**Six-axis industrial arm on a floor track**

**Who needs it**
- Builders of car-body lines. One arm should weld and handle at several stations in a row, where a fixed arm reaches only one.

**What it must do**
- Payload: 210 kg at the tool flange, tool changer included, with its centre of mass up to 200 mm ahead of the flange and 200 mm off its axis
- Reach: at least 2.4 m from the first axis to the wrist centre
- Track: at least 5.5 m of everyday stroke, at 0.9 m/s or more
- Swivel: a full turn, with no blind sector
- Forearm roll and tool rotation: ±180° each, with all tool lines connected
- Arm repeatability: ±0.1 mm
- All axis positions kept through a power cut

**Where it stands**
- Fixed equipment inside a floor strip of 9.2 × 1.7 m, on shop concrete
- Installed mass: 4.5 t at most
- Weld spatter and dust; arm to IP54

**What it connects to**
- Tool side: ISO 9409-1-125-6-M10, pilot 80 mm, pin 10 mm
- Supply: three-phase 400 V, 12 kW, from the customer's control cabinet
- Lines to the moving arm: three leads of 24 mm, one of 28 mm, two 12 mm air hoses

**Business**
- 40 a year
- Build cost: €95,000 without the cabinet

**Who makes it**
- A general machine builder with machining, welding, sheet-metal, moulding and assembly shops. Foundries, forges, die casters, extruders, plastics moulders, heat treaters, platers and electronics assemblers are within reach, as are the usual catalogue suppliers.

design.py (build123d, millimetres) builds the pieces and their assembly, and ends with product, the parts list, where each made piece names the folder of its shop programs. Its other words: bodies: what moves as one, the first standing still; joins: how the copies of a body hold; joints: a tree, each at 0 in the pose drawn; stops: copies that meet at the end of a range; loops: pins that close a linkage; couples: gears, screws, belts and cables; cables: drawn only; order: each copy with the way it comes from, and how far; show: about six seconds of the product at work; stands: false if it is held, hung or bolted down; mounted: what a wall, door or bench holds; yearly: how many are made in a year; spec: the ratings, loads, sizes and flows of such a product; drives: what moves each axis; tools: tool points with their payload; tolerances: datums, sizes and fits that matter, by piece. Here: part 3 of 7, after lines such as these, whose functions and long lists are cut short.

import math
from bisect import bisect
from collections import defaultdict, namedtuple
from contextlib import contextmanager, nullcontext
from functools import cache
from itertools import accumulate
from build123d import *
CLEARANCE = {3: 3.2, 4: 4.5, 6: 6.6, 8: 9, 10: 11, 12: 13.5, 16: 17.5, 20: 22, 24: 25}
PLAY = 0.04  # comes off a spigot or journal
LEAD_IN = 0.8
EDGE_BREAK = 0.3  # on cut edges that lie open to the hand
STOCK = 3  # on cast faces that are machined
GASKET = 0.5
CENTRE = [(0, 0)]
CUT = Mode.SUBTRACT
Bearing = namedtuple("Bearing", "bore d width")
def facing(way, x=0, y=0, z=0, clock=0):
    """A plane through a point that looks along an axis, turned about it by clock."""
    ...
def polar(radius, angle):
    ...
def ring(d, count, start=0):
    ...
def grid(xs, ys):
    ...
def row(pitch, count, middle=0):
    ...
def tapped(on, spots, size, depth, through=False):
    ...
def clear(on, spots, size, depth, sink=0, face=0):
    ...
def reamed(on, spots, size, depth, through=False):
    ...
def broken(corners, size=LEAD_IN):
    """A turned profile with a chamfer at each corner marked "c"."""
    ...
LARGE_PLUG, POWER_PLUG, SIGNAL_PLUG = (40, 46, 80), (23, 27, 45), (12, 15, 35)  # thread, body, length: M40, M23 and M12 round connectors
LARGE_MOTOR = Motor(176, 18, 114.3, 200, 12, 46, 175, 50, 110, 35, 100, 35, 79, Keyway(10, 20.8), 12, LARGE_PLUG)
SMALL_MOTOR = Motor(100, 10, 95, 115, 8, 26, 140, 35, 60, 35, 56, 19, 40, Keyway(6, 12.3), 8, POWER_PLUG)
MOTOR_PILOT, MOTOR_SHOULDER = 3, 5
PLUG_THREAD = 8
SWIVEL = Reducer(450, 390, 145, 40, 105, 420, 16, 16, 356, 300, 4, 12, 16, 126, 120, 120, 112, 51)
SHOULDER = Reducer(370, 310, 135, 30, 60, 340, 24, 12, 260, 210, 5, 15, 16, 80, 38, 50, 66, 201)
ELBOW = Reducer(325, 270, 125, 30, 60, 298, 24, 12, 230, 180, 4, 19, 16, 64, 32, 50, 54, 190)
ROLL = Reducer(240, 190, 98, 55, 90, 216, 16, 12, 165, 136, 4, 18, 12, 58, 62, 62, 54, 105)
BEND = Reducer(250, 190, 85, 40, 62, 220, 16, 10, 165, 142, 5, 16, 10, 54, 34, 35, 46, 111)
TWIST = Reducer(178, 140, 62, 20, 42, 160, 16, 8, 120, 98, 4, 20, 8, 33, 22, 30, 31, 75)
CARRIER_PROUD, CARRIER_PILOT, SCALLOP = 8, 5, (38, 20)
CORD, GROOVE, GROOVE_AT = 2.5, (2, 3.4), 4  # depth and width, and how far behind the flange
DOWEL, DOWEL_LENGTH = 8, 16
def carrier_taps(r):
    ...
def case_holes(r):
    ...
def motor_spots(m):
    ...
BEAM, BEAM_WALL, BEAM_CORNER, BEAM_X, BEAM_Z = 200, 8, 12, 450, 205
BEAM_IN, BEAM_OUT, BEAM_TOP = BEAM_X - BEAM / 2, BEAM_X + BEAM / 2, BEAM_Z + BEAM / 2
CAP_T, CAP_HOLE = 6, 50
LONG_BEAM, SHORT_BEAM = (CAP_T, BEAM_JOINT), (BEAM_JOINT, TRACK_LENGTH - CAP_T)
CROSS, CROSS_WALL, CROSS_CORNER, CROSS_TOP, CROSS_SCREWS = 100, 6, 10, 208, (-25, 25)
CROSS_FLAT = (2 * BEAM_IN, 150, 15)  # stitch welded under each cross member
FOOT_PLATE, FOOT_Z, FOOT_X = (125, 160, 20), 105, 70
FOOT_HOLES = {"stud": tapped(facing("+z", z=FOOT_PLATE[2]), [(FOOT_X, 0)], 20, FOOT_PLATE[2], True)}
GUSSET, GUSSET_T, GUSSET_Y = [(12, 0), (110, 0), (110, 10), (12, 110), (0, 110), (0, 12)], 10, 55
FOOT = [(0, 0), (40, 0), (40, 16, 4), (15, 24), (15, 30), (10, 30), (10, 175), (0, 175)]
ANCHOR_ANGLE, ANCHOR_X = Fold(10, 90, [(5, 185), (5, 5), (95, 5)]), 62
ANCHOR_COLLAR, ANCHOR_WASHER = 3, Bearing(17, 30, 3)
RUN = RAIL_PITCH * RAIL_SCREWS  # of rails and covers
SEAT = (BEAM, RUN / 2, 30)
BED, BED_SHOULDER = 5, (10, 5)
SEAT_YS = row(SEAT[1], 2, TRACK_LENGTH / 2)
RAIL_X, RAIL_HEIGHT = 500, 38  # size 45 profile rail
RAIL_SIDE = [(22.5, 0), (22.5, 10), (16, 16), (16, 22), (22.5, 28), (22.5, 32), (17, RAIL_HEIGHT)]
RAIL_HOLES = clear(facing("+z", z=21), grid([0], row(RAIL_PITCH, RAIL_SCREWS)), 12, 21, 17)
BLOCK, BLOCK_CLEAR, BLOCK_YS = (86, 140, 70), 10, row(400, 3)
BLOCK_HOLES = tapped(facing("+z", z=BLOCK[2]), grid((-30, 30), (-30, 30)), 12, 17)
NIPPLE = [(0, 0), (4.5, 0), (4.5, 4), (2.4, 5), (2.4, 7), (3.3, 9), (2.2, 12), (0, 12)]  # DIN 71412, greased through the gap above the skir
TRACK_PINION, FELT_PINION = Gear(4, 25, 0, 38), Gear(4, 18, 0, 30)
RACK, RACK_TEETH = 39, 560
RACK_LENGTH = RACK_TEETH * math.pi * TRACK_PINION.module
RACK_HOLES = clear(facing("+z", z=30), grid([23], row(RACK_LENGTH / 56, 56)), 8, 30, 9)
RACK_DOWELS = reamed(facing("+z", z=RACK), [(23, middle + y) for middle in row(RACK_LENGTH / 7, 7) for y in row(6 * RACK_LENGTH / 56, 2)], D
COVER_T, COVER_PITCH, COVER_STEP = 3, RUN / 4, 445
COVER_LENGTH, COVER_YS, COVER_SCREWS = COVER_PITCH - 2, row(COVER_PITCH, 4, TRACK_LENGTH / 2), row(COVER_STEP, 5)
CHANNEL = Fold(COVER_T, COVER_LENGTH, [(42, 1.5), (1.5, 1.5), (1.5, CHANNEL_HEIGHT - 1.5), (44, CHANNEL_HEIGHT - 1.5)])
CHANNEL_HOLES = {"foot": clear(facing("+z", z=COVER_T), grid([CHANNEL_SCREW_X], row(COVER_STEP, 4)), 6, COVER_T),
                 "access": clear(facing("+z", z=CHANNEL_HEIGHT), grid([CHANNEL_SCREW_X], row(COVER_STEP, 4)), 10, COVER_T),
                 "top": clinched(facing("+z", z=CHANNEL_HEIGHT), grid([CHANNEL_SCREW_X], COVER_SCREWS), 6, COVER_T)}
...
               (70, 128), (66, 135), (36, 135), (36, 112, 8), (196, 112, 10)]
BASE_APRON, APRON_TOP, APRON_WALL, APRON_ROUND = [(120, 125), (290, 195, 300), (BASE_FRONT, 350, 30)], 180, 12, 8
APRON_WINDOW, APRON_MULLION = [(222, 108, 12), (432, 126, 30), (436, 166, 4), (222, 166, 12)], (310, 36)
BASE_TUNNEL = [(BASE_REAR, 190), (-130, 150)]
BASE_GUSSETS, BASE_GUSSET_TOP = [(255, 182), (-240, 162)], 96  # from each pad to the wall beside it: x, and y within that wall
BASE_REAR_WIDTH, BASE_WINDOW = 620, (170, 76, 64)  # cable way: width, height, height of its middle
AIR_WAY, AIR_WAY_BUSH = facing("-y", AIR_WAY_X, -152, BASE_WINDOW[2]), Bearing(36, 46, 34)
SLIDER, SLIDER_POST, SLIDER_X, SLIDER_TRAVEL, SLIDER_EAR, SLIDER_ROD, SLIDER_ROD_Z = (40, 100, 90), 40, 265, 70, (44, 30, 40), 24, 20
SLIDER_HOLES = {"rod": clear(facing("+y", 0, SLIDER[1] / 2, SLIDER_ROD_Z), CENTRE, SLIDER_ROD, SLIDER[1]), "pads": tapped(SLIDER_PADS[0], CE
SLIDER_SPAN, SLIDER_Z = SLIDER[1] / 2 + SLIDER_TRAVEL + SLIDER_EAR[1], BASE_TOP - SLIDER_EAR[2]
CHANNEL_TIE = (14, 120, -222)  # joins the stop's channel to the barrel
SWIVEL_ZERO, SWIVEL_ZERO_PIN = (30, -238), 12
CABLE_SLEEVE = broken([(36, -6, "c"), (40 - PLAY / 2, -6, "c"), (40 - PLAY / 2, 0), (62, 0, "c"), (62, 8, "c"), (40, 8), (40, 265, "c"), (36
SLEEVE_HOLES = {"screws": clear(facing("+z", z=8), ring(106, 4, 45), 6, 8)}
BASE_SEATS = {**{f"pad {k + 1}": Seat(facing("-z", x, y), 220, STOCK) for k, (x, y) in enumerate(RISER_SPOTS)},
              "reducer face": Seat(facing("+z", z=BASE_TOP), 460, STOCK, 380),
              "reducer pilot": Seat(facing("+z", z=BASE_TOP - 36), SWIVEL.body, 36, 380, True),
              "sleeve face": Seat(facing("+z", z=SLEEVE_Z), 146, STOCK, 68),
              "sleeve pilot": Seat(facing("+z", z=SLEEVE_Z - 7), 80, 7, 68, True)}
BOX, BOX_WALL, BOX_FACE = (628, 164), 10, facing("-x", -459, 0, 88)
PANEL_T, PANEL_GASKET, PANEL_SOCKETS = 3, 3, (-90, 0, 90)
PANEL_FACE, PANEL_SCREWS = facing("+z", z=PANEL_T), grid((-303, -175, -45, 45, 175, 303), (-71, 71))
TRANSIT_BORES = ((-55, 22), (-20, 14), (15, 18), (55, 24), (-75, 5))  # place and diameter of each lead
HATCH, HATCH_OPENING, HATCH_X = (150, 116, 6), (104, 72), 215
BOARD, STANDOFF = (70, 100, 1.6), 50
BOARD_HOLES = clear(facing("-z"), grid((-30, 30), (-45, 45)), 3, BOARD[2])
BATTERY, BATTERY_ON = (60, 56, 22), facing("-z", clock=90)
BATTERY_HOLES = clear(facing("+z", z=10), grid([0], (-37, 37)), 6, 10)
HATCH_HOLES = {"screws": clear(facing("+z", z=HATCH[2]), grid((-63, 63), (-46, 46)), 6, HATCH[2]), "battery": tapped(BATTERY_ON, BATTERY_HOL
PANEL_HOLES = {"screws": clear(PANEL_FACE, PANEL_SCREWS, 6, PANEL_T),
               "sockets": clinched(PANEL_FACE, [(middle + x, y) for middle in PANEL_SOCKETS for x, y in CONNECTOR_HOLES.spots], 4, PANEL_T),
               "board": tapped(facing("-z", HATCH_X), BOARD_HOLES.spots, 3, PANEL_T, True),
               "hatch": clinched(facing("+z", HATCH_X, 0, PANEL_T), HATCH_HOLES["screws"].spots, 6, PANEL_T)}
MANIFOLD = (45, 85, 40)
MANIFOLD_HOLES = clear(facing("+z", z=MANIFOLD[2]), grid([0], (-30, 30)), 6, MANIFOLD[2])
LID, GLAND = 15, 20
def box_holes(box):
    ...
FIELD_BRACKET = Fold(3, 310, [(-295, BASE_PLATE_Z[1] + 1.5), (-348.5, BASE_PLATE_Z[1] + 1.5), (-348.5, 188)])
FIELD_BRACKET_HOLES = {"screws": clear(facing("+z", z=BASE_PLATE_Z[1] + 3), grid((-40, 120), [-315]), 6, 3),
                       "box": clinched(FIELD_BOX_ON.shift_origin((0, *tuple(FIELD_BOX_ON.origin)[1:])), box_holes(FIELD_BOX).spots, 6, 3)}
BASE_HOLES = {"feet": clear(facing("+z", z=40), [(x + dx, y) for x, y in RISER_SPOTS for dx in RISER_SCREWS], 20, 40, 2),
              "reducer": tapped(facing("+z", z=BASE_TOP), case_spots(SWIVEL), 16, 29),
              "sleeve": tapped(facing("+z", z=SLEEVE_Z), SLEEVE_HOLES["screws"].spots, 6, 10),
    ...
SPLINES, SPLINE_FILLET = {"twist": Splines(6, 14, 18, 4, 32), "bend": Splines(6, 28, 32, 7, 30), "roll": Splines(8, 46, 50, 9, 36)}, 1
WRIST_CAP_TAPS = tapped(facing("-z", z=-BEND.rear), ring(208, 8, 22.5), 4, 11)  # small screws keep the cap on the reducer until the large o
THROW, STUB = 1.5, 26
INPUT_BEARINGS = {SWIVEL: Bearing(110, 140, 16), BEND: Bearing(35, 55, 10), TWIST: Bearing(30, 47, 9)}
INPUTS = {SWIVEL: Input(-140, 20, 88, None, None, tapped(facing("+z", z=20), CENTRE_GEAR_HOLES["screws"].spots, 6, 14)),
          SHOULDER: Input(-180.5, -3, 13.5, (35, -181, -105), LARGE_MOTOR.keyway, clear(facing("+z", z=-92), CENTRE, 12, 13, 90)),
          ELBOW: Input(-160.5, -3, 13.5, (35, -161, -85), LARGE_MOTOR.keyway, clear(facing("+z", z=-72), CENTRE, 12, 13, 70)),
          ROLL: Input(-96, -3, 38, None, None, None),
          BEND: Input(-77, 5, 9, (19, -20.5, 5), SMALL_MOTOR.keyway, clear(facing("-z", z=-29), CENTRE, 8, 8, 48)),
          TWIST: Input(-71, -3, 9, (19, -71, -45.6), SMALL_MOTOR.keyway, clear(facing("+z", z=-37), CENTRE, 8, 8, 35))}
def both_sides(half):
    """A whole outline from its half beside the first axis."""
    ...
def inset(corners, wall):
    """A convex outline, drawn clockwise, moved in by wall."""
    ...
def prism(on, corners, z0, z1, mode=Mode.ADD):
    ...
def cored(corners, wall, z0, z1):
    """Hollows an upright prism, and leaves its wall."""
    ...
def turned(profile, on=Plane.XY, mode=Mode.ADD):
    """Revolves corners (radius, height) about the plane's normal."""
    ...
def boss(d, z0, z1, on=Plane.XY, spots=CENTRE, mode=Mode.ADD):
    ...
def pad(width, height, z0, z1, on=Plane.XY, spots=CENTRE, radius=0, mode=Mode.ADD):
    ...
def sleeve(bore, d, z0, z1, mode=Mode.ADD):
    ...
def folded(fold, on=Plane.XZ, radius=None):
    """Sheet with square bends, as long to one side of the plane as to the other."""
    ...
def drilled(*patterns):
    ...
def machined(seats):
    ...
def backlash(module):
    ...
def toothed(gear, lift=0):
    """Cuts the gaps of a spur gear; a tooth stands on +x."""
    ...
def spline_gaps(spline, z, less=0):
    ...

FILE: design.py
def spline_socket(spline, mouth, floor):
    """The inner teeth that a splined shaft slides into, with a lead-in."""
    way, tip, root = math.copysign(1, floor - mouth), spline.d / 2 + 4 * PLAY, spline.root / 2
    teeth = spline_gaps(spline, 0, 1.5 * PLAY)
    with BuildSketch(Plane.XY.offset(mouth)) as spaces:
        Circle(tip)
        add(teeth, mode=CUT)
    extrude(spaces.sketch, abs(floor - mouth), dir=(0, 0, way), mode=CUT)
    turned([(0, mouth), (tip + 0.3, mouth), (root - 0.5, mouth + 2 * way), (0, mouth + 2 * way)], mode=CUT)


def keyway(way, z0, z1):
    pad(way.reach, way.width, z0, z1, spots=[(way.reach / 2, 0)], mode=CUT)


def fitted_key(way, z0, z1):
    """The key that a bought shaft comes with; its flanks bear in the hub's keyway, h9 in JS9."""
    pad(way.width, z1 - z0, way.reach / 2, way.reach - 0.3, facing("+x", z=(z0 + z1) / 2), radius=way.width / 2 - 0.1)


def section(x, y0, y1, z0, z1, n, mid, slope):
    """The outline across a sculpted link; n is its fullness, and both halves lean in from mid by slope."""
    y, half, edges = (y0 + y1) / 2, (y1 - y0) / 2, []
    for high in (z1 - mid, z0 - mid):
        lean = slope * abs(high)
        turns = [k * math.pi / 400 for k in range(401)]
        rise = [abs(math.sin(t)) ** (2 / n) if 0 < k < 400 else 0 for k, t in enumerate(turns)]
        fine = [Vector(x, y + (half - lean * r) * math.copysign(abs(math.cos(t)) ** (2 / n), math.cos(t)), mid + high * r) for t, r in zip(turns, rise)]
        run = [0, *accumulate((b - a).length for a, b in zip(fine, fine[1:]))]
        spots = [(bisect(run, s := run[-1] * k / 12) - 1, s) for k in range(1, 12)]
        points = [fine[0], *(fine[i] + (fine[i + 1] - fine[i]) * ((s - run[i]) / (run[i + 1] - run[i])) for i, s in spots), fine[-1]]
        ways = [Vector(0, -lean, way * high).normalized() * (run[-1] / 12) for way in (1, -1)]
        edges.append(Edge.make_spline(points, ways, parameters=list(range(13)), scale=False))
    return Wire(edges)


def even(rows, count=16):
    """Rows at even steps, on curves that pass through the given ones and never overshoot them."""
    steps = [b[0] - a[0] for a, b in zip(rows, rows[1:])]
    rates = [[(v - u) / h for u, v in zip(a, b)] for a, b, h in zip(rows, rows[1:], steps)]
    slopes = [rates[0], *([2 * p * q / (p + q) if p * q > 0 else 0 for p, q in zip(a, b)] for a, b in zip(rates, rates[1:])), rates[-1]]
    out = []
    for i in range(count):
        s, k = i * sum(steps) / (count - 1), 0
        while k < len(steps) - 1 and s > steps[k]:
            s, k = s - steps[k], k + 1
        t, h = s / steps[k], steps[k]
        out.append([(1 + 2 * t) * (1 - t) ** 2 * a + t * (1 - t) ** 2 * h * p + t * t * (3 - 2 * t) * b + t * t * (t - 1) * h * q
                    for a, b, p, q in zip(rows[k], rows[k + 1], slopes[k], slopes[k + 1])])
    return out


def sculpted(rows, mid, wall=0):
    """A smooth upright solid through rows, widest at y = mid; with wall, the room inside it."""
    rows = [(z, x0 + wall, x1 - wall, y0 + wall, y1 - wall, n) for z, x0, x1, y0, y1, n in rows]
    return Solid.make_loft([Plane.ZX * section(*r, mid, math.tan(math.radians(1.5))) for r in even(rows)])


# ---------------------------------------------------------------- track


def beam(ends):
    with BuildPart() as part:
        with BuildSketch(Plane.XZ):
            RectangleRounded(BEAM, BEAM, BEAM_CORNER)
            RectangleRounded(BEAM - 2 * BEAM_WALL, BEAM - 2 * BEAM_WALL, BEAM_CORNER - BEAM_WALL, mode=CUT)
        extrude(amount=(ends[1] - ends[0]) / 2, both=True)
        drilled(*beam_holes(ends).values())
    return part.part


@cache
def make_long_beam():
    return beam(LONG_BEAM)


@cache
def make_short_beam():
    return beam(SHORT_BEAM)


def cross_member(trough):
    with BuildPart() as part:
        with BuildSketch(Plane.YZ):
            RectangleRounded(CROSS, CROSS, CROSS_CORNER)
            RectangleRounded(CROSS - 2 * CROSS_WALL, CROSS - 2 * CROSS_WALL, CROSS_CORNER - CROSS_WALL, mode=CUT)
        extrude(amount=BEAM_IN, both=True)
        drilled(*cross_holes(trough).values())
    return part.part


@cache
def make_cross_member():
    return cross_member(False)


@cache
def make_trough_cross_member():
    return cross_member(True)


@cache
def make_cross_flat():
    return bar(CROSS_FLAT)


@cache
def make_end_cap():
    with BuildPart() as part:
        pad(BEAM - 2, BEAM - 2, 0, CAP_T, radius=BEAM_CORNER)
        Hole(CAP_HOLE / 2)
    return part.part


@cache
def make_foot_plate():
    with BuildPart() as part:
        prism(Plane.XY, both_sides([(0, FOOT_PLATE[1] / 2), (FOOT_PLATE[0], FOOT_PLATE[1] / 2, 10)]), 0, FOOT_PLATE[2])
        drilled(*FOOT_HOLES.values())
    return part.part


@cache
def make_foot_gusset():
    with BuildPart() as part:
        prism(Plane.XZ, GUSSET, -GUSSET_T / 2, GUSSET_T / 2)
    return part.part


@cache
def make_anchor_angle():
    with BuildPart() as part:
        folded(ANCHOR_ANGLE)
        boss(18, 0, ANCHOR_ANGLE.t, spots=[(ANCHOR_X, 0)], mode=CUT)
    return part.part


@cache
def make_levelling_foot():
    with BuildPart() as part:
        turned(FOOT)
        prism(Plane.XY, ring(27, 6), 30, 55)
    return part.part


@cache
def make_floor_anchor():
    with BuildPart() as part:  # collar and stud, without the length that is bonded into the floor
        boss(16, 0, 45)
        boss(50, 0, ANCHOR_COLLAR)
    return part.part


@cache
def make_anchor_washer():
    return plain_ring(ANCHOR_WASHER)


def seat_bar(rack_at=None):
    with BuildPart() as part:
        pad(*SEAT[:2], 0, SEAT[2])
        drilled(*seat_holes(rack_at).values())
    return part.part


@cache
def make_rail_seat():
    return seat_bar()


@cache
def make_near_rack_seat():
    return seat_bar(SEAT_YS[0])


@cache
def make_far_rack_seat():
    return seat_bar(SEAT_YS[1])


def rail_section(grow=0):
    return [(x + grow, z + grow * (z == RAIL_HEIGHT)) for x, z in RAIL_SIDE] + [(-x - grow, z + grow * (z == RAIL_HEIGHT)) for x, z in reversed(RAIL_SIDE)]


@cache
def make_rail_bed():
    width = 2 * RAIL_SIDE[0][0]
    with BuildPart() as part:
        pad(width + 2 * BED_SHOULDER[0], RUN, -BED, BED_SHOULDER[1])
        pad(width + PLAY, RUN, 0, BED_SHOULDER[1], mode=CUT)
        chamfer(part.edges().filter_by(Axis.Y).group_by(Axis.Z)[-1], LEAD_IN)
        boss(CLEARANCE[RAIL_HOLES.size], -BED, 0, spots=RAIL_HOLES.spots, mode=CUT)
    return part.part


@cache
def make_rack_bed():
    front, back = -TRACK_PINION.module, RACK - TRACK_PINION.module
    with BuildPart() as part:
        prism(Plane.XZ, broken([(front, -BED), (back + BED_SHOULDER[0], -BED), (back + BED_SHOULDER[0], BED_SHOULDER[1], "c"), (back, BED_SHOULDER[1], "c"), (back, 0), (front, 0)]),
              -RACK_LENGTH / 2, RACK_LENGTH / 2)
        boss(CLEARANCE[RACK_HOLES.size], -BED, 0, spots=RACK_HOLES.spots + RACK_DOWELS.spots, mode=CUT)
    return part.part

@cache
def make_guide_rail():
    with BuildPart() as part:
        prism(Plane.XZ, rail_section(), -RUN / 2, RUN / 2)
        drilled(RAIL_HOLES)
    return part.part


@cache
def make_guide_block():
    with BuildPart() as part:
        pad(BLOCK[0], BLOCK[1] - 40, BLOCK_CLEAR, BLOCK[2])
        pad(BLOCK[0] - 4, BLOCK[1], BLOCK_CLEAR, BLOCK[2] - 3)  # end caps with wipers
        turned(NIPPLE, facing("+x", BLOCK[0] / 2 - 2, BLOCK[1] / 2 - 10, 54))
        prism(Plane.XZ, rail_section(PLAY), -BLOCK[1], BLOCK[1], CUT)
        drilled(BLOCK_HOLES)
    return part.part


@cache
def make_rack():
    m = TRACK_PINION.module
    half = [(x, math.pi * m / 4 + backlash(m) / 2 - x * math.tan(math.radians(20))) for x in (-m, 1.25 * m)]
    with BuildPart() as part:
        with BuildSketch():
            with Locations((RACK / 2 - m, 0)):
                Rectangle(RACK, RACK_LENGTH - 0.4)
            with Locations(*grid([0], row(math.pi * m, RACK_TEETH + 1))):
                Polygon(*both_sides(half)[::-1], align=None, mode=CUT)
        extrude(amount=RACK)
        drilled(RACK_HOLES, RACK_DOWELS)
    return part.part


def sheet(fold, holes=None, on=Plane.XZ, radius=None):
    with BuildPart() as part:
        folded(fold, on, radius)
        drilled(*(holes or {}).values())
    return part.part


def rims_broken(blank, axis, size=EDGE_BREAK):
    """A plate or strip with the cut edges round its two outermost faces broken."""
    with BuildPart() as part:
        add(blank)
        flats = part.faces().filter_by(axis).sort_by(axis)
        chamfer(flats[0].outer_wire().edges() + flats[-1].outer_wire().edges(), size)
    return part.part


def deburred(blank, t):
    """A long sheet with the cut edges along it broken."""
    with BuildPart() as part:
        add(blank)
        rims = part.faces().filter_by(lambda face: (length := face.bounding_box().size.Y) > 500 and abs(face.area / length - t) < 0.01)
        chamfer(rims.edges().filter_by(Axis.Y), EDGE_BREAK)
    return part.part


@cache
def make_cover_channel():
    return sheet(CHANNEL, CHANNEL_HOLES)


def top_cover_blank():
    with BuildPart() as part:
        folded(TOP_COVER)
        boss(COVER_HOLE, 0, COVER_T, spots=TOP_COVER_HOLES["screws"].spots, mode=CUT)
    return part.part


@cache
def make_top_cover():
    return deburred(top_cover_blank(), COVER_T)


@cache
def make_rack_cover():
    return deburred(sheet(RACK_COVER), COVER_T)


def skirt_blank():
    with BuildPart() as part:
        pad(COVER_LENGTH, SKIRT_HEIGHT, 0, COVER_T, Plane.YZ, [(0, SKIRT_HEIGHT / 2)])
        boss(COVER_HOLE, 0, COVER_T, Plane.YZ, SKIRT_HOLES["screws"].spots, CUT)
    return part.part


@cache
def make_skirt():
    return deburred(skirt_blank(), COVER_T)


def stop_plate(t, holes):
    with BuildPart() as part:
        pad(STOP_WIDTH, STOP_LENGTH, 0, t, spots=[(0, STOP_LENGTH / 2)], radius=2)
        drilled(*holes.values())
    return part.part


@cache
def make_stop_pad():
    return stop_plate(STOP_PAD_T, STOP_PAD_HOLES)


@cache
def make_stop_base():
    return stop_plate(STOP_T, STOP_BASE_HOLES)


@cache
def make_stop_post():
    half = STOP_WIDTH / 2
    with BuildPart() as part:
        prism(Plane.XZ, [(-half, 0), (half, 0), (half, STOP_HEIGHT, 10), (-half, STOP_HEIGHT, 10)], -STOP_T, 0)
        drilled(*STOP_POST_HOLES.values())
    return part.part


@cache
def make_stop_gusset():
    with BuildPart() as part:
        prism(Plane.YZ, STOP_GUSSET, -STOP_T / 2, STOP_T / 2)
    return part.part


def buffer(d, height, stud, length):
    with BuildPart() as part:
        turned([(0, -length), (stud / 2, -length), (stud / 2, 0), (d / 2, 0), (d / 2, height, height / 4), (0, height)])
    return part.part


@cache
def make_track_buffer():
    head = BUFFER_LENGTH - BUFFER_HEAD[1]
    body = head - BUFFER_STROKE
    with BuildPart() as part:
        pad(*BUFFER_FLANGE[:2], 0, BUFFER_FLANGE[2], radius=6)
        turned([(0, 0), (BUFFER_D / 2, 0), (BUFFER_D / 2, body, 2), (10, body), (10, head), (BUFFER_HEAD[0] / 2, head), (BUFFER_HEAD[0] / 2, BUFFER_LENGTH, 2), (0, BUFFER_LENGTH)])
        drilled(BUFFER_HOLES)
    return part.part


@cache
def make_arm_buffer():
    return buffer(*STOP_PAD)


def duct(*middles):
    folded(DUCT)
    pad(*DUCT_SLOT, -DUCT_SIZE, DUCT_SIZE, Plane.YZ, [(way * (DUCT_LENGTH / 2 - y), z) for y, z in DUCT_SLOTS for way in (1, -1)], 3, CUT)
    drilled(duct_holes(*middles))


@cache
def make_wiring_duct():
    with BuildPart() as part:
        duct(*[y for y in DUCT_YS if y != OUTLET_DUCT_Y])
    return part.part


@cache
def make_outlet_duct():
    with BuildPart() as part:
        duct(OUTLET_DUCT_Y)
        pad(*DUCT_OUTLET[2:], -DUCT_SIZE, 0, Plane.YZ, [DUCT_OUTLET[:2]], 20, CUT)
    return part.part


@cache
def make_duct_splice():
    with BuildPart() as part:
        pad(*SPLICE, 0, DUCT.t, spots=[(0, SPLICE_Z)], radius=5)
        drilled(SPLICE_HOLES)
    return part.part


@cache
def make_duct_grommet():
    width, height = DUCT_OUTLET[2:]
    with BuildPart() as part:
        pad(width + 3, height + 3, 0, 2, radius=21.5)
        pad(width, height, -DUCT.t, 0, radius=20)
        pad(width + 3, height + 3, -DUCT.t - 2, -DUCT.t, radius=21.5)
        pad(width - 5, height - 5, -DUCT.t - 2, 2, radius=17.5, mode=CUT)
    return part.part


@cache
def make_duct_lid():
    return sheet(DUCT_LID)


def trough(fold, middle):
    free_end = 0 if fold is NEAR_TROUGH else -1
    with BuildPart() as part:
        folded(fold)
        fillet(part.edges().filter_by(Axis.X).group_by(Axis.Z)[-1].group_by(Axis.Y)[free_end], 30)
        drilled(trough_holes(fold, middle))
    return part.part


@cache
def make_near_trough():
    return deburred(trough(NEAR_TROUGH, NEAR_TROUGH_Y), TROUGH.t)


@cache
def make_chain_trough():
    return deburred(trough(TROUGH, TROUGH_Y), TROUGH.t)


@cache
def make_chain_shelf():
    with BuildPart() as part:
        pad(*SHELF[:2], 0, SHELF[2], spots=[(0, -SHELF[1] / 2)], radius=5)
        drilled(*SHELF_HOLES.values())
    return part.part


@cache
def make_shelf_rib():
    with BuildPart() as part:
        prism(Plane.YZ, SHELF_RIB, -SHELF[2] / 2, SHELF[2] / 2)
    return part.part


def chain_pins():
    """(y, z) of the chain's pins, from its fixed end."""
    bend, pins = math.pi * CHAIN_BEND, []
    for k in range(CHAIN_LINKS + 1):
        past = k * CHAIN_PITCH - CHAIN_LOWER
        curved = min(max(past, 0), bend)
        y, z = polar(CHAIN_BEND, 180 * curved / bend - 90)
        pins.append((CHAIN_LOWER + y - abs(past - curved), CHAIN_HEIGHT / 2 + CHAIN_BEND + z))
    return pins


@cache
def cable_chain():
    pins, inner = chain_pins(), CHAIN_WIDTH / 2 - CHAIN_SIDE
    links = [Location(((a[0] + b[0]) / 2, (a[1] + b[1]) / 2), math.degrees(math.atan2(b[1] - a[1], b[0] - a[0]))) for a, b in zip(pins, pins[1:])]
    tip, back = CHAIN_PITCH / 2 + 40, CHAIN_PITCH / 2 - 10
    plate = both_sides([(-tip, 12), (-back, CHAIN_HEIGHT / 2), (back, CHAIN_HEIGHT / 2), (tip, 12)])[::-1]
    with BuildPart() as part:
        with BuildSketch(Plane.YZ.offset(inner), Plane.YZ.offset(-CHAIN_WIDTH / 2)):
            with Locations(*links):
                Polygon(*plate, align=None)
        extrude(amount=CHAIN_SIDE)
        with BuildSketch(Plane.YZ):
            with Locations(*[link * Pos(0, z) for link in links for z in CHAIN_BAR_ZS]):
                Rectangle(*CHAIN_BAR)
        extrude(amount=inner + 1, both=True)
        for holes in CHAIN_HOLES.values():  # end brackets
            pad(CHAIN_WIDTH - 4, CHAIN_BRACKET, -holes.depth, 0, holes.on)
            pad(CHAIN_SIDE - 4, 2 * CHAIN_BRACKET, 0, CHAIN_HEIGHT - 30, holes.on, grid(row(CHAIN_WIDTH - CHAIN_SIDE, 2), [CHAIN_BRACKET / 2]))
        drilled(*CHAIN_HOLES.values())
    return part.part


def chain_run(keep):
    with BuildPart() as part:
        add(cable_chain())
        split(bisect_by=Plane.XY.offset(CHAIN_HEIGHT / 2 + CHAIN_BEND + (0.1 if keep == Keep.TOP else -0.1)), keep=keep)
    return part.part


@cache
def make_chain_lower_run():
    return chain_run(Keep.BOTTOM)


@cache
def make_chain_upper_run():
    return chain_run(Keep.TOP)


@cache
def make_plug_bracket():
    with BuildPart() as part:
        folded(PLUG_BRACKET, Plane.YZ)
        pad(PLUG_BRACKET.length, 200, -5, 10, UNION_FACE, [(-(PLUG_BRACKET.length + UNION_TAB) / 2, 0)], mode=CUT)
        boss(UNION_THREAD + 1, -5, 1, UNION_FACE, UNION, CUT)
        drilled(*PLUG_BRACKET_HOLES.values())
    return part.part


def locking_levers():
    half = CONNECTOR[0] / 2
    for end in (1, -1):
        for x in (half, -half - 2):
            prism(Plane.YZ, [(end * y, *rest) for y, *rest in LEVER], x, x + 2)


def connector_hood(z0, z1):
    """A die-cast hood from its rim to its low cable gland, with a sloping shoulder."""
    (width, height), way = CONNECTOR[:2], math.copysign(1, z1 - z0)
    top, gland = height / 2 - 1.5, facing("+z" if way > 0 else "-z", 0, CONNECTOR_GLAND_Y, z1)
    with BuildPart(mode=Mode.PRIVATE) as hood:
        prism(Plane.YZ, [(-top, z0), (top, z0), (top, z0 + way * HOOD_SHOULDER[0], 25), (top - HOOD_SHOULDER[1], z1, 25), (-top, z1, 6)], 1.5 - width / 2, width / 2 - 1.5)
        fillet(hood.edges().filter_by(Axis.X, reverse=True).filter_by(lambda edge: abs(edge.center().Z - z0) > 1), 4)
    add(hood.part)
    pad(width, height, *sorted((z0, z0 + way * HOOD_RIM)), radius=5)
    prism(gland, ring(40, 6, 30), -2, 8)
    turned([(0, 8), (15, 8), (15, 12), (18, 12), (18, CONNECTOR_GLAND, 5), (0, CONNECTOR_GLAND)], gland)


@cache
def make_heavy_socket():
    width, height, socket, _ = CONNECTOR
    with BuildPart() as part:
        pad(width, height + 20, 0, CONNECTOR_HOLES.depth, radius=5)
        pad(width, height, 0, socket, radius=5)
        pad(CONNECTOR_WINDOW[0] - 2, CONNECTOR_WINDOW[1] - 2, -8, socket + 10, radius=3)  # contact insert
        locking_levers()
        drilled(CONNECTOR_HOLES)
    return part.part


@cache
def make_heavy_coupling():
    socket = CONNECTOR[2]
    with BuildPart() as part:
        connector_hood(socket, -COUPLING_BACK)
        pad(CONNECTOR_WINDOW[0] - 2, CONNECTOR_WINDOW[1] - 2, socket, socket + 10, radius=3)  # contact insert
        locking_levers()
        pad(26, 18, -COUPLING_HOLES.depth, 0, COUPLING_HOLES.on, [(math.copysign(25, x), y) for x, y in COUPLING_HOLES.spots], 4)  # feet
        drilled(COUPLING_HOLES)
    return part.part


@cache
def make_heavy_plug():
    width, _, socket, hood = CONNECTOR
    with BuildPart() as part:
        connector_hood(socket, socket + hood)
        boss(8, -width / 2 - 4, width / 2 + 4, Plane.YZ, HOOD_PEGS)
        pad(CONNECTOR_WINDOW[0] - 2, CONNECTOR_WINDOW[1] - 2, socket, socket + 10, radius=3, mode=CUT)
    return part.part


# ---------------------------------------------------------------- carriage


def bar(size, holes=None):
    with BuildPart() as part:
        pad(*size[:2], 0, size[2])
        drilled(*(holes or {}).values())
    return part.part


@cache
def make_saddle():
    return bar(SADDLE, SADDLE_HOLES)


@cache
def make_side_bar():
    return bar(SIDE_BAR, SIDE_BAR_HOLES)


@cache
def make_riser():
    return bar(RISER, RISER_HOLES)


@cache
def make_locating_block():
    return bar(LOCATOR)


@cache
def make_jack_block():
    return bar(JACK_BLOCK, JACK_HOLES)


@cache
def make_switch_dog():
    return bar(DOG)


def carriage_blank():
    with BuildPart() as part:
        pad(*CARRIAGE[:2], 0, CARRIAGE[2], radius=15)
        with BuildSketch():
            with Locations((DRIVE_AT[0] - DRIVE_SHIFT / 2, DRIVE_AT[1])):
                SlotCenterToCenter(DRIVE_SHIFT, GEARBOX_D + 8)
        extrude(amount=CARRIAGE[2], mode=CUT)
        drilled(*CARRIAGE_HOLES.values())
    return part.part


@cache
def make_carriage_plate():
    return rims_broken(carriage_blank(), Axis.Z, CARRIAGE_CHAMFER)


@cache
def make_tow_plate():
    with BuildPart() as part:
        pad(*TOW_PLATE[:2], 0, TOW_PLATE[2], radius=5)
        drilled(*TOW_HOLES.values())
    return part.part


@cache
def make_deck_grommet():
    return plain_ring(LEAD_WAY_BUSH)


@cache
def make_drive_plate():
    with BuildPart() as part:
        with BuildSketch():
            RectangleRounded(*DRIVE_PLATE[:2], 10)
            Circle(GEARBOX_D / 2 + 0.5, mode=CUT)
            with Locations(*DRIVE_SLOTS.spots):
                SlotOverall(24, 18, mode=CUT)
        extrude(amount=DRIVE_PLATE[2])
        drilled(*DRIVE_PLATE_HOLES.values())
    return part.part


@cache
def make_track_gearbox_case():
    with BuildPart() as part:
        boss(GEARBOX_D, -GEARBOX_NOSE, GEARBOX_TOP)
        pad(GEARBOX_SQUARE, GEARBOX_SQUARE, 0, GEARBOX_FLANGE, radius=12)
        pad(GEARBOX_SQUARE, GEARBOX_SQUARE, -20, 0, GEARBOX_SEAT, radius=12)
        turned([(0, -GEARBOX_NOSE), (GEARBOX_JOURNAL / 2, -GEARBOX_NOSE), (GEARBOX_JOURNAL / 2, -60), (54, -60), (54, 5), (32, 5), (32, GEARBOX_TOP - 5),
                (LARGE_MOTOR.pilot / 2, GEARBOX_TOP - 5), (LARGE_MOTOR.pilot / 2, GEARBOX_TOP), (0, GEARBOX_TOP)], mode=CUT)
        drilled(*GEARBOX_HOLES.values())
    return part.part


@cache
def make_track_gearbox_output():
    end, shaft, journal = GEARBOX_END.on.origin.Z, (GEARBOX_SHAFT + SHRUNK) / 2, GEARBOX_JOURNAL / 2 - PLAY
    with BuildPart() as part:
        turned(broken([(0, end), (shaft, end, "c"), (shaft, GEARBOX_SHOULDER), (journal, GEARBOX_SHOULDER), (journal, -60 + PLAY), (50, -60 + PLAY), (50, -42), (0, -42)]))
        boss(16, -42, 5 - PLAY, spots=ring(62, 3))  # planet pins
        fitted_key(GEARBOX_KEYWAY, end + 2, GEARBOX_SHOULDER - 3)
        drilled(GEARBOX_END)
    return part.part


@cache
def make_track_gearbox_planet():
    with BuildPart() as part:
        sleeve(16, 45, -42, -5)
    return part.part


@cache
def make_track_gearbox_input():
    tip, top = GEARBOX_TOP - LARGE_MOTOR.shaft_length, GEARBOX_TOP - MOTOR_SHOULDER
    with BuildPart() as part:
        turned([(0, -41), (8, -41), (8, 5 + PLAY), (32 - PLAY, 5 + PLAY), (32 - PLAY, top), (17.5, top), (17.5, tip - 1), (0, tip - 1)])
        keyway(LARGE_MOTOR.keyway, tip, top)
    return part.part


def spur_gear(blank, gear, way=None, holes=None, lift=0):
    with BuildPart() as part:
        turned(blank)
        toothed(gear, lift)
        if way:
            keyway(way, 0, max(z for _, z in blank))
        drilled(*(holes or {}).values())
    return part.part


@cache
def make_track_pinion():
    return spur_gear(TRACK_PINION_BLANK, TRACK_PINION, GEARBOX_KEYWAY)


@cache
def make_felt_pinion():
    return spur_gear([(6.05, 0), (40, 0), (40, FELT_PINION.z1), (6.05, FELT_PINION.z1)], FELT_PINION)


def turning(profile, holes=None):
    with BuildPart() as part:
        turned(profile)
        drilled(*(holes or {}).values())
    return part.part


@cache
def make_oiler_post():
    return turning(OILER_POST, {**OILER_HOLES, "port": OILER_PORT})


@cache
def make_oiler_axle():
    shoulder = FELT_PINION.z1 + 0.2
    with BuildPart() as part:
        turned([(0, -16), (5, -16), (5, 0), (6, 0), (6, shoulder), (9, shoulder), (9, shoulder + 9), (0, shoulder + 9)])
        prism(Plane.XY, ring(7, 6), shoulder + 4, shoulder + 9, CUT)
        boss(OIL_WAY, -16, shoulder / 2 + 3, mode=CUT)
        boss(OIL_WAY - 1, -7, 7, facing("+x", z=shoulder / 2), mode=CUT)
    return part.part


@cache
def make_lubricator():
    return turning(LUBRICATOR)


@cache
def make_oil_fitting():
    with BuildPart() as part:
        boss(8, -OIL_STUD, 0)
        prism(Plane.XY, ring(15, 6), 0, 8)
        boss(12, 8, OIL_FITTING)
        boss(OIL_WAY, -OIL_STUD, OIL_FITTING, mode=CUT)
    return part.part


@cache
def make_switch_bracket():
    return sheet(SWITCH_BRACKET, SWITCH_BRACKET_HOLES)


@cache
def make_limit_switch():
    with BuildPart() as part:
        pad(*SWITCH[:2], 0, SWITCH[2], radius=3)
        boss(14, 0, 20, facing("+y", 0, SWITCH[1] / 2, SWITCH[2] / 2))
        drilled(SWITCH_HOLES)
    return part.part


# ---------------------------------------------------------------- servo motors: the flange face is z = 0, the shaft points up


def motor_holes(m):
    return clear(facing("-z", z=-m.flange), motor_spots(m), m.screw, m.flange)


def shaft_end(m):
    return tapped(facing("+z", z=m.shaft_length), CENTRE, m.end_screw, 2.5 * m.end_screw)


def motor_sockets(m):
    """Where the plugs for power with brake, and for the encoder, seat."""
    back = m.stator + m.brake
    if m is LARGE_MOTOR:
        return facing("+x", m.square / 2 + 2, 0, m.brake / 2 - back), facing("+x", m.cap_d / 2 + 4, 0, -back - m.cap / 2)
    return facing("-z", 0, 33, -back - 2), facing("-z", 0, -14, -back - m.cap - 2)


def motor_section(m, less=0):
    half = m.square / 2 - 2 - less
    return both_sides([(-half, half - m.corner, 4), (m.corner - half, half, 4), (half - m.corner, half, 4), (half, half - m.corner, 4)])


def socket(on, plug):
    boss(plug[1], -8, 0, on)
    boss(plug[0], 0, PLUG_THREAD, on)


def motor_stator(m):
    journal, half = m.shaft + 6, m.square / 2 - 2
    with BuildPart() as part:
        prism(Plane.XY, motor_section(m), -m.stator, -m.flange)
        if m is LARGE_MOTOR:  # cooling ribs
            pad(7, 7, 12 - m.stator, -m.flange - 12, spots=grid((-half, half), row(15, 5)) + grid(row(15, 5), (-half, half)), mode=CUT)
        pad(m.square, m.square, -m.flange, 0, radius=m.screw)
        turned(broken([(0, 0), (m.pilot / 2 - PLAY / 2, 0), (m.pilot / 2 - PLAY / 2, MOTOR_PILOT, "c"), (0, MOTOR_PILOT)], 0.5))
        boss(m.rotor_d + 1.6, 12 - m.stator, -m.flange - 4, mode=CUT)
        boss(journal + PLAY, -m.stator, MOTOR_PILOT, mode=CUT)
        drilled(motor_holes(m))
    return part.part


def motor_rotor(m):
    journal, back, shaft = m.shaft / 2 + 3, m.stator + m.brake, (m.shaft - PLAY) / 2
    with BuildPart() as part:
        turned(broken([(0, -back - 18), (5, -back - 18), (5, -back), (journal, -back), (journal, MOTOR_SHOULDER), (shaft, MOTOR_SHOULDER),
                       (shaft, m.shaft_length, "c"), (0, m.shaft_length)]))
        boss(2 * journal + 10, 12 - m.stator + PLAY, -m.flange - 4 - PLAY)  # bearing shoulders
        boss(m.rotor_d, 20 - m.stator, -m.flange - 12)  # magnets
        boss(m.rotor_d, -m.stator - 12, -m.stator - 6)  # brake disc
        boss(22, -back - 14, -back - 12)  # code disc
        fitted_key(m.keyway, MOTOR_SHOULDER + 4, m.shaft_length - 4)
        drilled(shaft_end(m))
    return part.part


def motor_brake(m):
    with BuildPart() as part:
        prism(Plane.XY, motor_section(m, 1), -m.stator - m.brake, -m.stator)
        chamfer(part.edges().group_by(Axis.Z)[0], 2)
        socket(motor_sockets(m)[0], m.plug)
        boss(m.rotor_d + 4, -m.stator - 12.3, -m.stator, mode=CUT)
        boss(m.shaft + 8, -m.stator - m.brake, -m.stator, mode=CUT)
    return part.part


def motor_encoder(m):
    back = m.stator + m.brake
    on = facing("-z", 0, -14 * (m is SMALL_MOTOR), -back)
    with BuildPart() as part:
        turned([(0, 0), (m.cap_d / 2, 0), (m.cap_d / 2, m.cap, 5), (0, m.cap)], on)
        socket(motor_sockets(m)[1], SIGNAL_PLUG)
        boss(26, -back - 20, -back, mode=CUT)
    return part.part


def motor_gasket(m):
    with BuildPart() as part:
        pad(m.square, m.square, 0, GASKET, radius=m.screw)
        boss(m.pilot + 0.5, 0, GASKET, mode=CUT)
        boss(CLEARANCE[m.screw], 0, GASKET, spots=motor_spots(m), mode=CUT)
    return part.part


def round_plug(thread, d, length):
    return turning([(thread / 2, 0), (d / 2, 0), (d / 2, 14), (d / 2 - 1.5, 15), (d / 2 - 1.5, length - 8), (d / 3, length), (0, length), (0, PLUG_THREAD + 1), (thread / 2, PLUG_THREAD + 1)])


@cache
def make_large_motor_stator():
    return motor_stator(LARGE_MOTOR)


@cache
def make_large_motor_rotor():
    return motor_rotor(LARGE_MOTOR)


@cache
def make_large_motor_brake():
    return motor_brake(LARGE_MOTOR)


@cache
def make_large_motor_encoder():
    return motor_encoder(LARGE_MOTOR)


@cache
def make_large_motor_gasket():
    return motor_gasket(LARGE_MOTOR)


@cache
def make_small_motor_stator():
    return motor_stator(SMALL_MOTOR)


@cache
def make_small_motor_rotor():
    return motor_rotor(SMALL_MOTOR)


@cache
def make_small_motor_brake():
    return motor_brake(SMALL_MOTOR)


@cache
def make_small_motor_encoder():
    return motor_encoder(SMALL_MOTOR)


@cache
def make_small_motor_gasket():
    return motor_gasket(SMALL_MOTOR)


@cache
def make_power_plug():
    return round_plug(*POWER_PLUG)


@cache
def make_large_power_plug():
    return round_plug(*LARGE_PLUG)


@cache
def make_encoder_plug():
    return round_plug(*SIGNAL_PLUG)


# ---------------------------------------------------------------- cycloidal reducers; teeth and lobes are left plain

Inside = namedtuple("Inside", "planet front rear bore race crank post post_at")


def inside(r):
    """Depths of the planet gears and of the room for the discs, and the diameters that follow from a reducer's size."""
    race = r.carrier - 8
    return Inside(round(0.15 * r.length), round(0.42 * r.length), round(0.76 * r.length), r.body - 10, race,
                  round((race - r.sleeve) / 7), round((race - r.sleeve) / 4), (race + r.sleeve) / 4)


def input_bearing_zs(r):
    rear = -inside(r).rear - INPUT_BEARINGS[r].width
    return [rear - 2] if r is SWIVEL else [-inside(r).front, rear]

def reducer_case(r, *more_holes):
    i, body = inside(r), (r.body - PLAY) / 2
    with BuildPart() as part:
        turned(broken([(i.bore / 2, -r.length), (body, -r.length, "c"), (body, -r.rear), (r.flange / 2, -r.rear, "c"), (r.flange / 2, -r.front, "c"), (body, -r.front),
                       (body, -CARRIER_PROUD, "c"), (i.bore / 2, -CARRIER_PROUD), (i.bore / 2, -i.front), (i.bore / 2 - 3, -i.front),
                       (i.bore / 2 - 3, -i.rear), (i.bore / 2, -i.rear)]))
        boss(5, -i.rear, -i.front, spots=ring(i.bore - 6, 40, 4.5))  # ring pins
        if r is SWIVEL:  # the screws' heads stand in scallops
            with BuildPart():
                turned([(body - 1, -r.front), (r.flange / 2 - 2, -r.front), (r.flange / 2 - 6, SCALLOP[1] - r.front, 4), (body - 1, SCALLOP[1] - r.front)])
                boss(SCALLOP[0], -r.front, 0, spots=ring(r.case_circle + 10, r.case_count, 180 / r.case_count), mode=CUT)
        sleeve(r.body - 2 * GROOVE[0], r.body + 1, *row(GROOVE[1], 2, -r.rear - GROOVE_AT), CUT)
        drilled(case_holes(r), *more_holes)
    return part.part


def reducer_carrier(r):
    i, rim = inside(r), (r.carrier - PLAY) / 2
    with BuildPart() as part:
        turned(broken([(0, -i.front), (i.race / 2, -i.front), (i.race / 2, -CARRIER_PROUD - 9), (rim, -CARRIER_PROUD - 9), (rim, 0, "c"), (0, 0)]))
        boss(i.race, 1 - r.length, -i.rear)
        boss(i.post, -i.rear, -i.front, spots=ring(2 * i.post_at, 3, 60))
        boss(r.sleeve + PLAY, -r.length, 0, mode=CUT)
        boss(2 * r.crank - r.sun + 3, -i.planet, 0, spots=ring(2 * r.crank, 3), mode=CUT)
        boss(i.crank, -r.length, 0, spots=ring(2 * r.crank, 3), mode=CUT)
        if b := INPUT_BEARINGS.get(r):
            boss(b.d, input_bearing_zs(r)[-1], input_bearing_zs(r)[0] + b.width, mode=CUT)
        if r is SWIVEL:  # the input gear runs clear of the carrier
            boss(r.sleeve + 2 * THROW, -r.length, 0, mode=CUT)
        drilled(carrier_taps(r), reamed(Plane.XY, [(-r.dowel, 0)], DOWEL, DOWEL_LENGTH / 2))
    return part.part


def reducer_crank(r):
    i = inside(r)
    middle = (i.front + i.rear) / 2
    with BuildPart() as part:
        boss(i.crank, 2 - r.length, -2)
        boss(2 * r.crank - r.sun - 1, -i.planet, -2)  # planet gear
        boss(i.crank + 5, -middle, -i.front, spots=[(THROW, 0)])
        boss(i.crank + 5, -i.rear, -middle, spots=[(-THROW, 0)])
    return part.part


def reducer_disc(r):
    i = inside(r)
    with BuildPart() as part:
        with BuildSketch():
            Circle(i.bore / 2 - 6 - THROW)
            Circle(r.sleeve / 2 + 2 * THROW, mode=CUT)
            with PolarLocations(r.crank, 3):
                Circle(i.crank / 2 + 2.5, mode=CUT)
            with PolarLocations(i.post_at, 3, 60):
                Circle(i.post / 2 + 2 * THROW, mode=CUT)
        extrude(amount=(i.rear - i.front) / 2 - 1)
    return part.part


def main_bearing_width(r):
    return min(inside(r).front - CARRIER_PROUD - 9, r.length - inside(r).rear - 1) - PLAY


def reducer_bearing(r):
    return plain_ring(Bearing(inside(r).race + PLAY, inside(r).bore, main_bearing_width(r)))


def reducer_seal(r):
    return lip_seal(Bearing(r.carrier, inside(r).bore, 8))


def reducer_input(r):
    """The input gear, with its keyed socket and the seat of its end screw."""
    s = INPUTS[r]
    with BuildPart() as part:
        boss(r.sleeve - PLAY, s.rear, -inside(r).planet - 1)
        boss(r.sun - PLAY, s.rear, s.front)
        if r in (ROLL, BEND, TWIST):  # a collar locates those that sit on no motor shaft
            boss(r.sleeve + 2.6, PLAY - inside(r).rear, -inside(r).front - PLAY)
        if r is SWIVEL:  # the journal, whose shoulder stands on the bearing
            sleeve(INPUT_BEARINGS[r].bore - PLAY, r.sleeve, s.rear, input_bearing_zs(r)[0] + INPUT_BEARINGS[r].width, CUT)
        boss(s.bore, s.rear, s.front, mode=CUT)
        if r is ROLL:
            spline_socket(SPLINES["roll"], s.rear, -60)
        if s.socket:
            boss(*s.socket, mode=CUT)
            keyway(s.keyway, *s.socket[1:])
        if s.holes:
            drilled(s.holes)
    return part.part


@cache
def make_swivel_reducer_case():
    return reducer_case(SWIVEL)


@cache
def make_swivel_reducer_carrier():
    return reducer_carrier(SWIVEL)


@cache
def make_swivel_reducer_main_bearing():
    return reducer_bearing(SWIVEL)


@cache
def make_swivel_reducer_oil_seal():
    return reducer_seal(SWIVEL)


@cache
def make_swivel_reducer_crankshaft():
    return reducer_crank(SWIVEL)


@cache
def make_swivel_reducer_cycloid_disc():
    return reducer_disc(SWIVEL)


@cache
def make_swivel_reducer_input_gear():
    return reducer_input(SWIVEL)


@cache
def make_swivel_reducer_input_bearing():
    return plain_ring(INPUT_BEARINGS[SWIVEL])


@cache
def make_shoulder_reducer_case():
    return reducer_case(SHOULDER)


@cache
def make_shoulder_reducer_carrier():
    return reducer_carrier(SHOULDER)


@cache
def make_shoulder_reducer_main_bearing():
    return reducer_bearing(SHOULDER)


@cache
def make_shoulder_reducer_oil_seal():
    return reducer_seal(SHOULDER)


@cache
def make_shoulder_reducer_crankshaft():
    return reducer_crank(SHOULDER)


@cache
def make_shoulder_reducer_cycloid_disc():
    return reducer_disc(SHOULDER)


@cache
def make_shoulder_reducer_input_gear():
    return reducer_input(SHOULDER)


@cache
def make_elbow_reducer_case():
    return reducer_case(ELBOW)


@cache
def make_elbow_reducer_carrier():
    return reducer_carrier(ELBOW)


@cache
def make_elbow_reducer_main_bearing():
    return reducer_bearing(ELBOW)


@cache
def make_elbow_reducer_oil_seal():
    return reducer_seal(ELBOW)


@cache
def make_elbow_reducer_crankshaft():
    return reducer_crank(ELBOW)


@cache
def make_elbow_reducer_cycloid_disc():
    return reducer_disc(ELBOW)


@cache
def make_elbow_reducer_input_gear():
    return reducer_input(ELBOW)


@cache
def make_roll_reducer_case():
    return reducer_case(ROLL)


@cache
def make_roll_reducer_carrier():
    return reducer_carrier(ROLL)


@cache
def make_roll_reducer_main_bearing():
    return reducer_bearing(ROLL)


@cache
def make_roll_reducer_oil_seal():
    return reducer_seal(ROLL)


@cache
def make_roll_reducer_crankshaft():
    return reducer_crank(ROLL)


@cache
def make_roll_reducer_cycloid_disc():
    return reducer_disc(ROLL)


@cache
def make_roll_reducer_input_gear():
    return reducer_input(ROLL)


@cache
def make_bend_reducer_case():
    return reducer_case(BEND, WRIST_CAP_TAPS)


@cache
def make_bend_reducer_carrier():
    return reducer_carrier(BEND)


@cache
def make_bend_reducer_main_bearing():
    return reducer_bearing(BEND)


@cache
def make_bend_reducer_oil_seal():
    return reducer_seal(BEND)


@cache
def make_bend_reducer_crankshaft():
    return reducer_crank(BEND)


@cache
def make_bend_reducer_cycloid_disc():
    return reducer_disc(BEND)


@cache
def make_bend_reducer_input_gear():
    return reducer_input(BEND)


@cache
def make_bend_reducer_input_bearing():
    return plain_ring(INPUT_BEARINGS[BEND])


@cache
def make_twist_reducer_case():
    return reducer_case(TWIST)


@cache
def make_twist_reducer_carrier():
    return reducer_carrier(TWIST)


@cache
def make_twist_reducer_main_bearing():
    return reducer_bearing(TWIST)


@cache
def make_twist_reducer_oil_seal():
    return reducer_seal(TWIST)


@cache
def make_twist_reducer_crankshaft():
    return reducer_crank(TWIST)


@cache
def make_twist_reducer_cycloid_disc():
    return reducer_disc(TWIST)


@cache
def make_twist_reducer_input_bearing():
    return plain_ring(INPUT_BEARINGS[TWIST])


@cache
def make_twist_reducer_input_gear():
    return reducer_input(TWIST)


# ---------------------------------------------------------------- base


@cache
def base_casting():
    apron, tunnel, floor = both_sides(BASE_APRON), both_sides(BASE_TUNNEL), BOX_FACE.origin.X - BASE_REAR
    with BuildPart() as part:
        prism(Plane.XY, apron, BASE_PLATE_Z[0], APRON_TOP)
        fillet(part.edges().group_by(Axis.Z)[-1], APRON_ROUND)
        cored(apron, APRON_WALL, BASE_PLATE_Z[1], APRON_TOP - APRON_WALL)
        with BuildPart(mode=CUT):
            prism(Plane.XZ, APRON_WINDOW, -BASE_FRONT, BASE_FRONT)
            pad(APRON_MULLION[1], 2 * BASE_FRONT, 0, APRON_TOP, spots=[(APRON_MULLION[0], 0)], mode=CUT)
        with BuildPart() as way:
            prism(Plane.XY, tunnel, BASE_PLATE_Z[0], BASE_WALL_TOP)
            fillet(way.edges().group_by(Axis.Z)[-1].filter_by(Axis.Y, reverse=True), BASE_WALL)
        pad(*BOX, floor - BASE_WALL, 0, BOX_FACE, radius=8)
        with BuildPart() as plate:
            prism(Plane.XY, both_sides(BASE_PLATE), *BASE_PLATE_Z)
            fillet(plate.edges().group_by(Axis.Z)[-1], 3)
        for x, y in RISER_SPOTS:
            with BuildSketch(facing("+z", x, math.copysign(BASE_MOUND_Y, y), BASE_PLATE_Z[0])) as skirt:
                RectangleRounded(*BASE_MOUND, 70)
            with BuildSketch(facing("+z", x, y, BASE_PAD_TOP)) as top:
                RectangleRounded(*BASE_PAD, 35)
            shoulder = skirt.sketch.face().moved(Pos(Z=8))
            loft([shoulder, top.sketch.face()], ruled=True)
            extrude(skirt.sketch, 8)
        pad(*BASE_PAD, -STOCK, BASE_PLATE_Z[0], spots=RISER_SPOTS, radius=35)
        for x, wall in BASE_GUSSETS:
            for side in (1, -1):
                prism(Plane.YZ, [(side * wall, 20), (side * 284, 20), (side * 284, BASE_PAD_TOP - 2), (side * wall, BASE_GUSSET_TOP)], x - BASE_WALL / 2, x + BASE_WALL / 2)
        prism(Plane.XY, inset(tunnel, BASE_WALL), BASE_PLATE_Z[1], BASE_WALL_TOP - BASE_WALL, CUT)
        pad(BOX[0] - 2 * BOX_WALL, BOX[1] - 2 * BOX_WALL, floor, 0, BOX_FACE, radius=5, mode=CUT)
        boss(18, floor, 0, BOX_FACE, PANEL_SCREWS)
        turned(BASE_ROOM, mode=CUT)
        turned(BASE_BARREL)
        boss(36, BASE_PLATE_Z[1], BASE_HOLES["zero"].on.origin.Z, spots=[SWIVEL_ZERO])
        pad(SLIDER_EAR[0] + 2 * BASE_WALL, 2 * BASE_TUNNEL[1][1] + 2 * BASE_WALL, SLIDER_Z - BASE_WALL, BASE_WALL_TOP, spots=[(-SLIDER_X, 0)])
        pad(*CHANNEL_TIE[:2], SLIDER_Z - BASE_WALL, BASE_WALL_TOP, spots=[(CHANNEL_TIE[2], 0)])
        pad(SLIDER_EAR[0], BASE_REAR_WIDTH, SLIDER_Z, BASE_WALL_TOP, spots=[(-SLIDER_X, 0)], mode=CUT)  # the swivel stop's channel
        pad(*SLIDER_EAR[:2], SLIDER_Z, BASE_TOP, spots=grid([-SLIDER_X], row(2 * SLIDER_SPAN - SLIDER_EAR[1], 2)))
        boss(30, -20, 0, BASE_HOLES["grease"].on)
        pad(*BASE_WINDOW[:2], 0, 200, facing("+x", BASE_REAR, 0, BASE_WINDOW[2]), radius=20, mode=CUT)
        boss(AIR_WAY_BUSH.d, 0, AIR_WAY_BUSH.width, AIR_WAY, mode=CUT)
    return part.part


def finished(casting, seats, holes):
    with BuildPart() as part:
        add(casting)
        machined(seats)
        drilled(*holes.values())
    return part.part


@cache
def make_base():
    return finished(base_casting(), BASE_SEATS, BASE_HOLES)


@cache
def make_swivel_stop():
    with BuildPart() as part:
        pad(*SLIDER[:2], 0, SLIDER_EAR[2])  # the long foot keeps it from tipping over an ear
        pad(SLIDER[0], SLIDER_POST, 0, SLIDER[2])
        drilled(*SLIDER_HOLES.values())
    return part.part


@cache
def make_air_way_grommet():
    return plain_ring(AIR_WAY_BUSH._replace(d=AIR_WAY_BUSH.d + 2))


@cache
def make_cable_sleeve():
    return turning(CABLE_SLEEVE, SLEEVE_HOLES)


@cache
def make_connector_panel():
    with BuildPart() as part:
        pad(*BOX, 0, PANEL_T, radius=8)
        pad(*CONNECTOR_WINDOW, 0, PANEL_T, spots=grid(PANEL_SOCKETS, [0]), radius=3, mode=CUT)
        pad(*HATCH_OPENING, 0, PANEL_T, spots=[(HATCH_X, 0)], radius=6, mode=CUT)
        drilled(*PANEL_HOLES.values())
    return part.part


@cache
def make_panel_gasket():
    with BuildPart() as part:
        pad(*BOX, 0, PANEL_GASKET, radius=8)
        pad(BOX[0] - 2 * BOX_WALL, BOX[1] - 2 * BOX_WALL, 0, PANEL_GASKET, radius=5, mode=CUT)
        boss(18, 0, PANEL_GASKET, spots=PANEL_SCREWS)
        boss(CLEARANCE[6], 0, PANEL_GASKET, spots=PANEL_SCREWS, mode=CUT)
    return part.part


@cache
def make_battery_hatch():
    with BuildPart() as part:
        pad(*HATCH[:2], 0, HATCH[2], radius=8)
        drilled(*HATCH_HOLES.values())
    return part.part


@cache
def make_hatch_gasket():
    with BuildPart() as part:
        pad(*HATCH[:2], 0, PANEL_GASKET, radius=8)
        pad(*HATCH_OPENING, 0, PANEL_GASKET, radius=6, mode=CUT)
        boss(CLEARANCE[6], 0, PANEL_GASKET, spots=HATCH_HOLES["screws"].spots + BOARD_HOLES.spots, mode=CUT)
    return part.part


@cache
def make_cable_transit():
    with BuildPart() as part:
        pad(BASE_WINDOW[0] + 2, BASE_WINDOW[1] + 2, 0, BASE_WALL, radius=21)
        for y, d in TRANSIT_BORES:
            boss(d, 0, BASE_WALL, spots=[(y, 0)], mode=CUT)
    return part.part


@cache
def make_battery_board():
    return bar(BOARD, {"screws": BOARD_HOLES})


@cache
def make_board_spacer():
    with BuildPart() as part:
        prism(Plane.XY, ring(6.3, 6), 0, STANDOFF)
        boss(3, -5, 0)
        boss(3, STANDOFF - 7, STANDOFF, mode=CUT)
    return part.part


@cache
def make_encoder_battery():
    with BuildPart() as part:
        pad(*BATTERY[:2], 0, BATTERY[2], radius=5)
        pad(20, BATTERY[1] + 36, 0, BATTERY_HOLES.depth, radius=5)
        drilled(BATTERY_HOLES)
    return part.part


@cache
def make_air_manifold():
    with BuildPart() as part:
        pad(*MANIFOLD[:2], 0, MANIFOLD[2], radius=2)
        boss(20, -42, 42, facing("+x", z=MANIFOLD[2] / 2), grid((-14, 14), [0]))
        drilled(MANIFOLD_HOLES)
    return part.part


@cache
def make_field_box_bracket():
    with BuildPart() as part:
        folded(FIELD_BRACKET, Plane.YZ)
        pad(190, 200, 0, BASE_PAD_TOP + 3, spots=[(-FIELD_BRACKET.length / 2, -300)], mode=CUT)  # clears the base's pad
        drilled(*FIELD_BRACKET_HOLES.values())
    return part.part


def glands(box):
    """The mouth of each of a terminal box's glands."""
    mouths = []
    for side, along, z, _ in box.glands:
        out = float(side[0] + "1") * (box.size[side[1] == "y"] / 2 + GLAND)
        mouths.append(facing(side, *((out, along) if side[1] == "x" else (along, out)), z))
    return mouths


def terminal_box(box):
    width, height, depth = box.size
    with BuildPart() as part:
        pad(width, height, 0, depth - LID, radius=8)
        for mouth, (*_, d) in zip(glands(box), box.glands):
            turned([(0, -GLAND - 1), (d / 2, -GLAND - 1), (d / 2, 0, 3), (0, 0)], mouth)
        pad(width - 6, height - 6, 3, depth, radius=5, mode=CUT)
        pad(width - 64, 30, 3, 35)  # terminal strip
        boss(12, 3, depth - LID, spots=lid_holes(box).spots)
        drilled(box_holes(box), lid_taps(box))
    return part.part
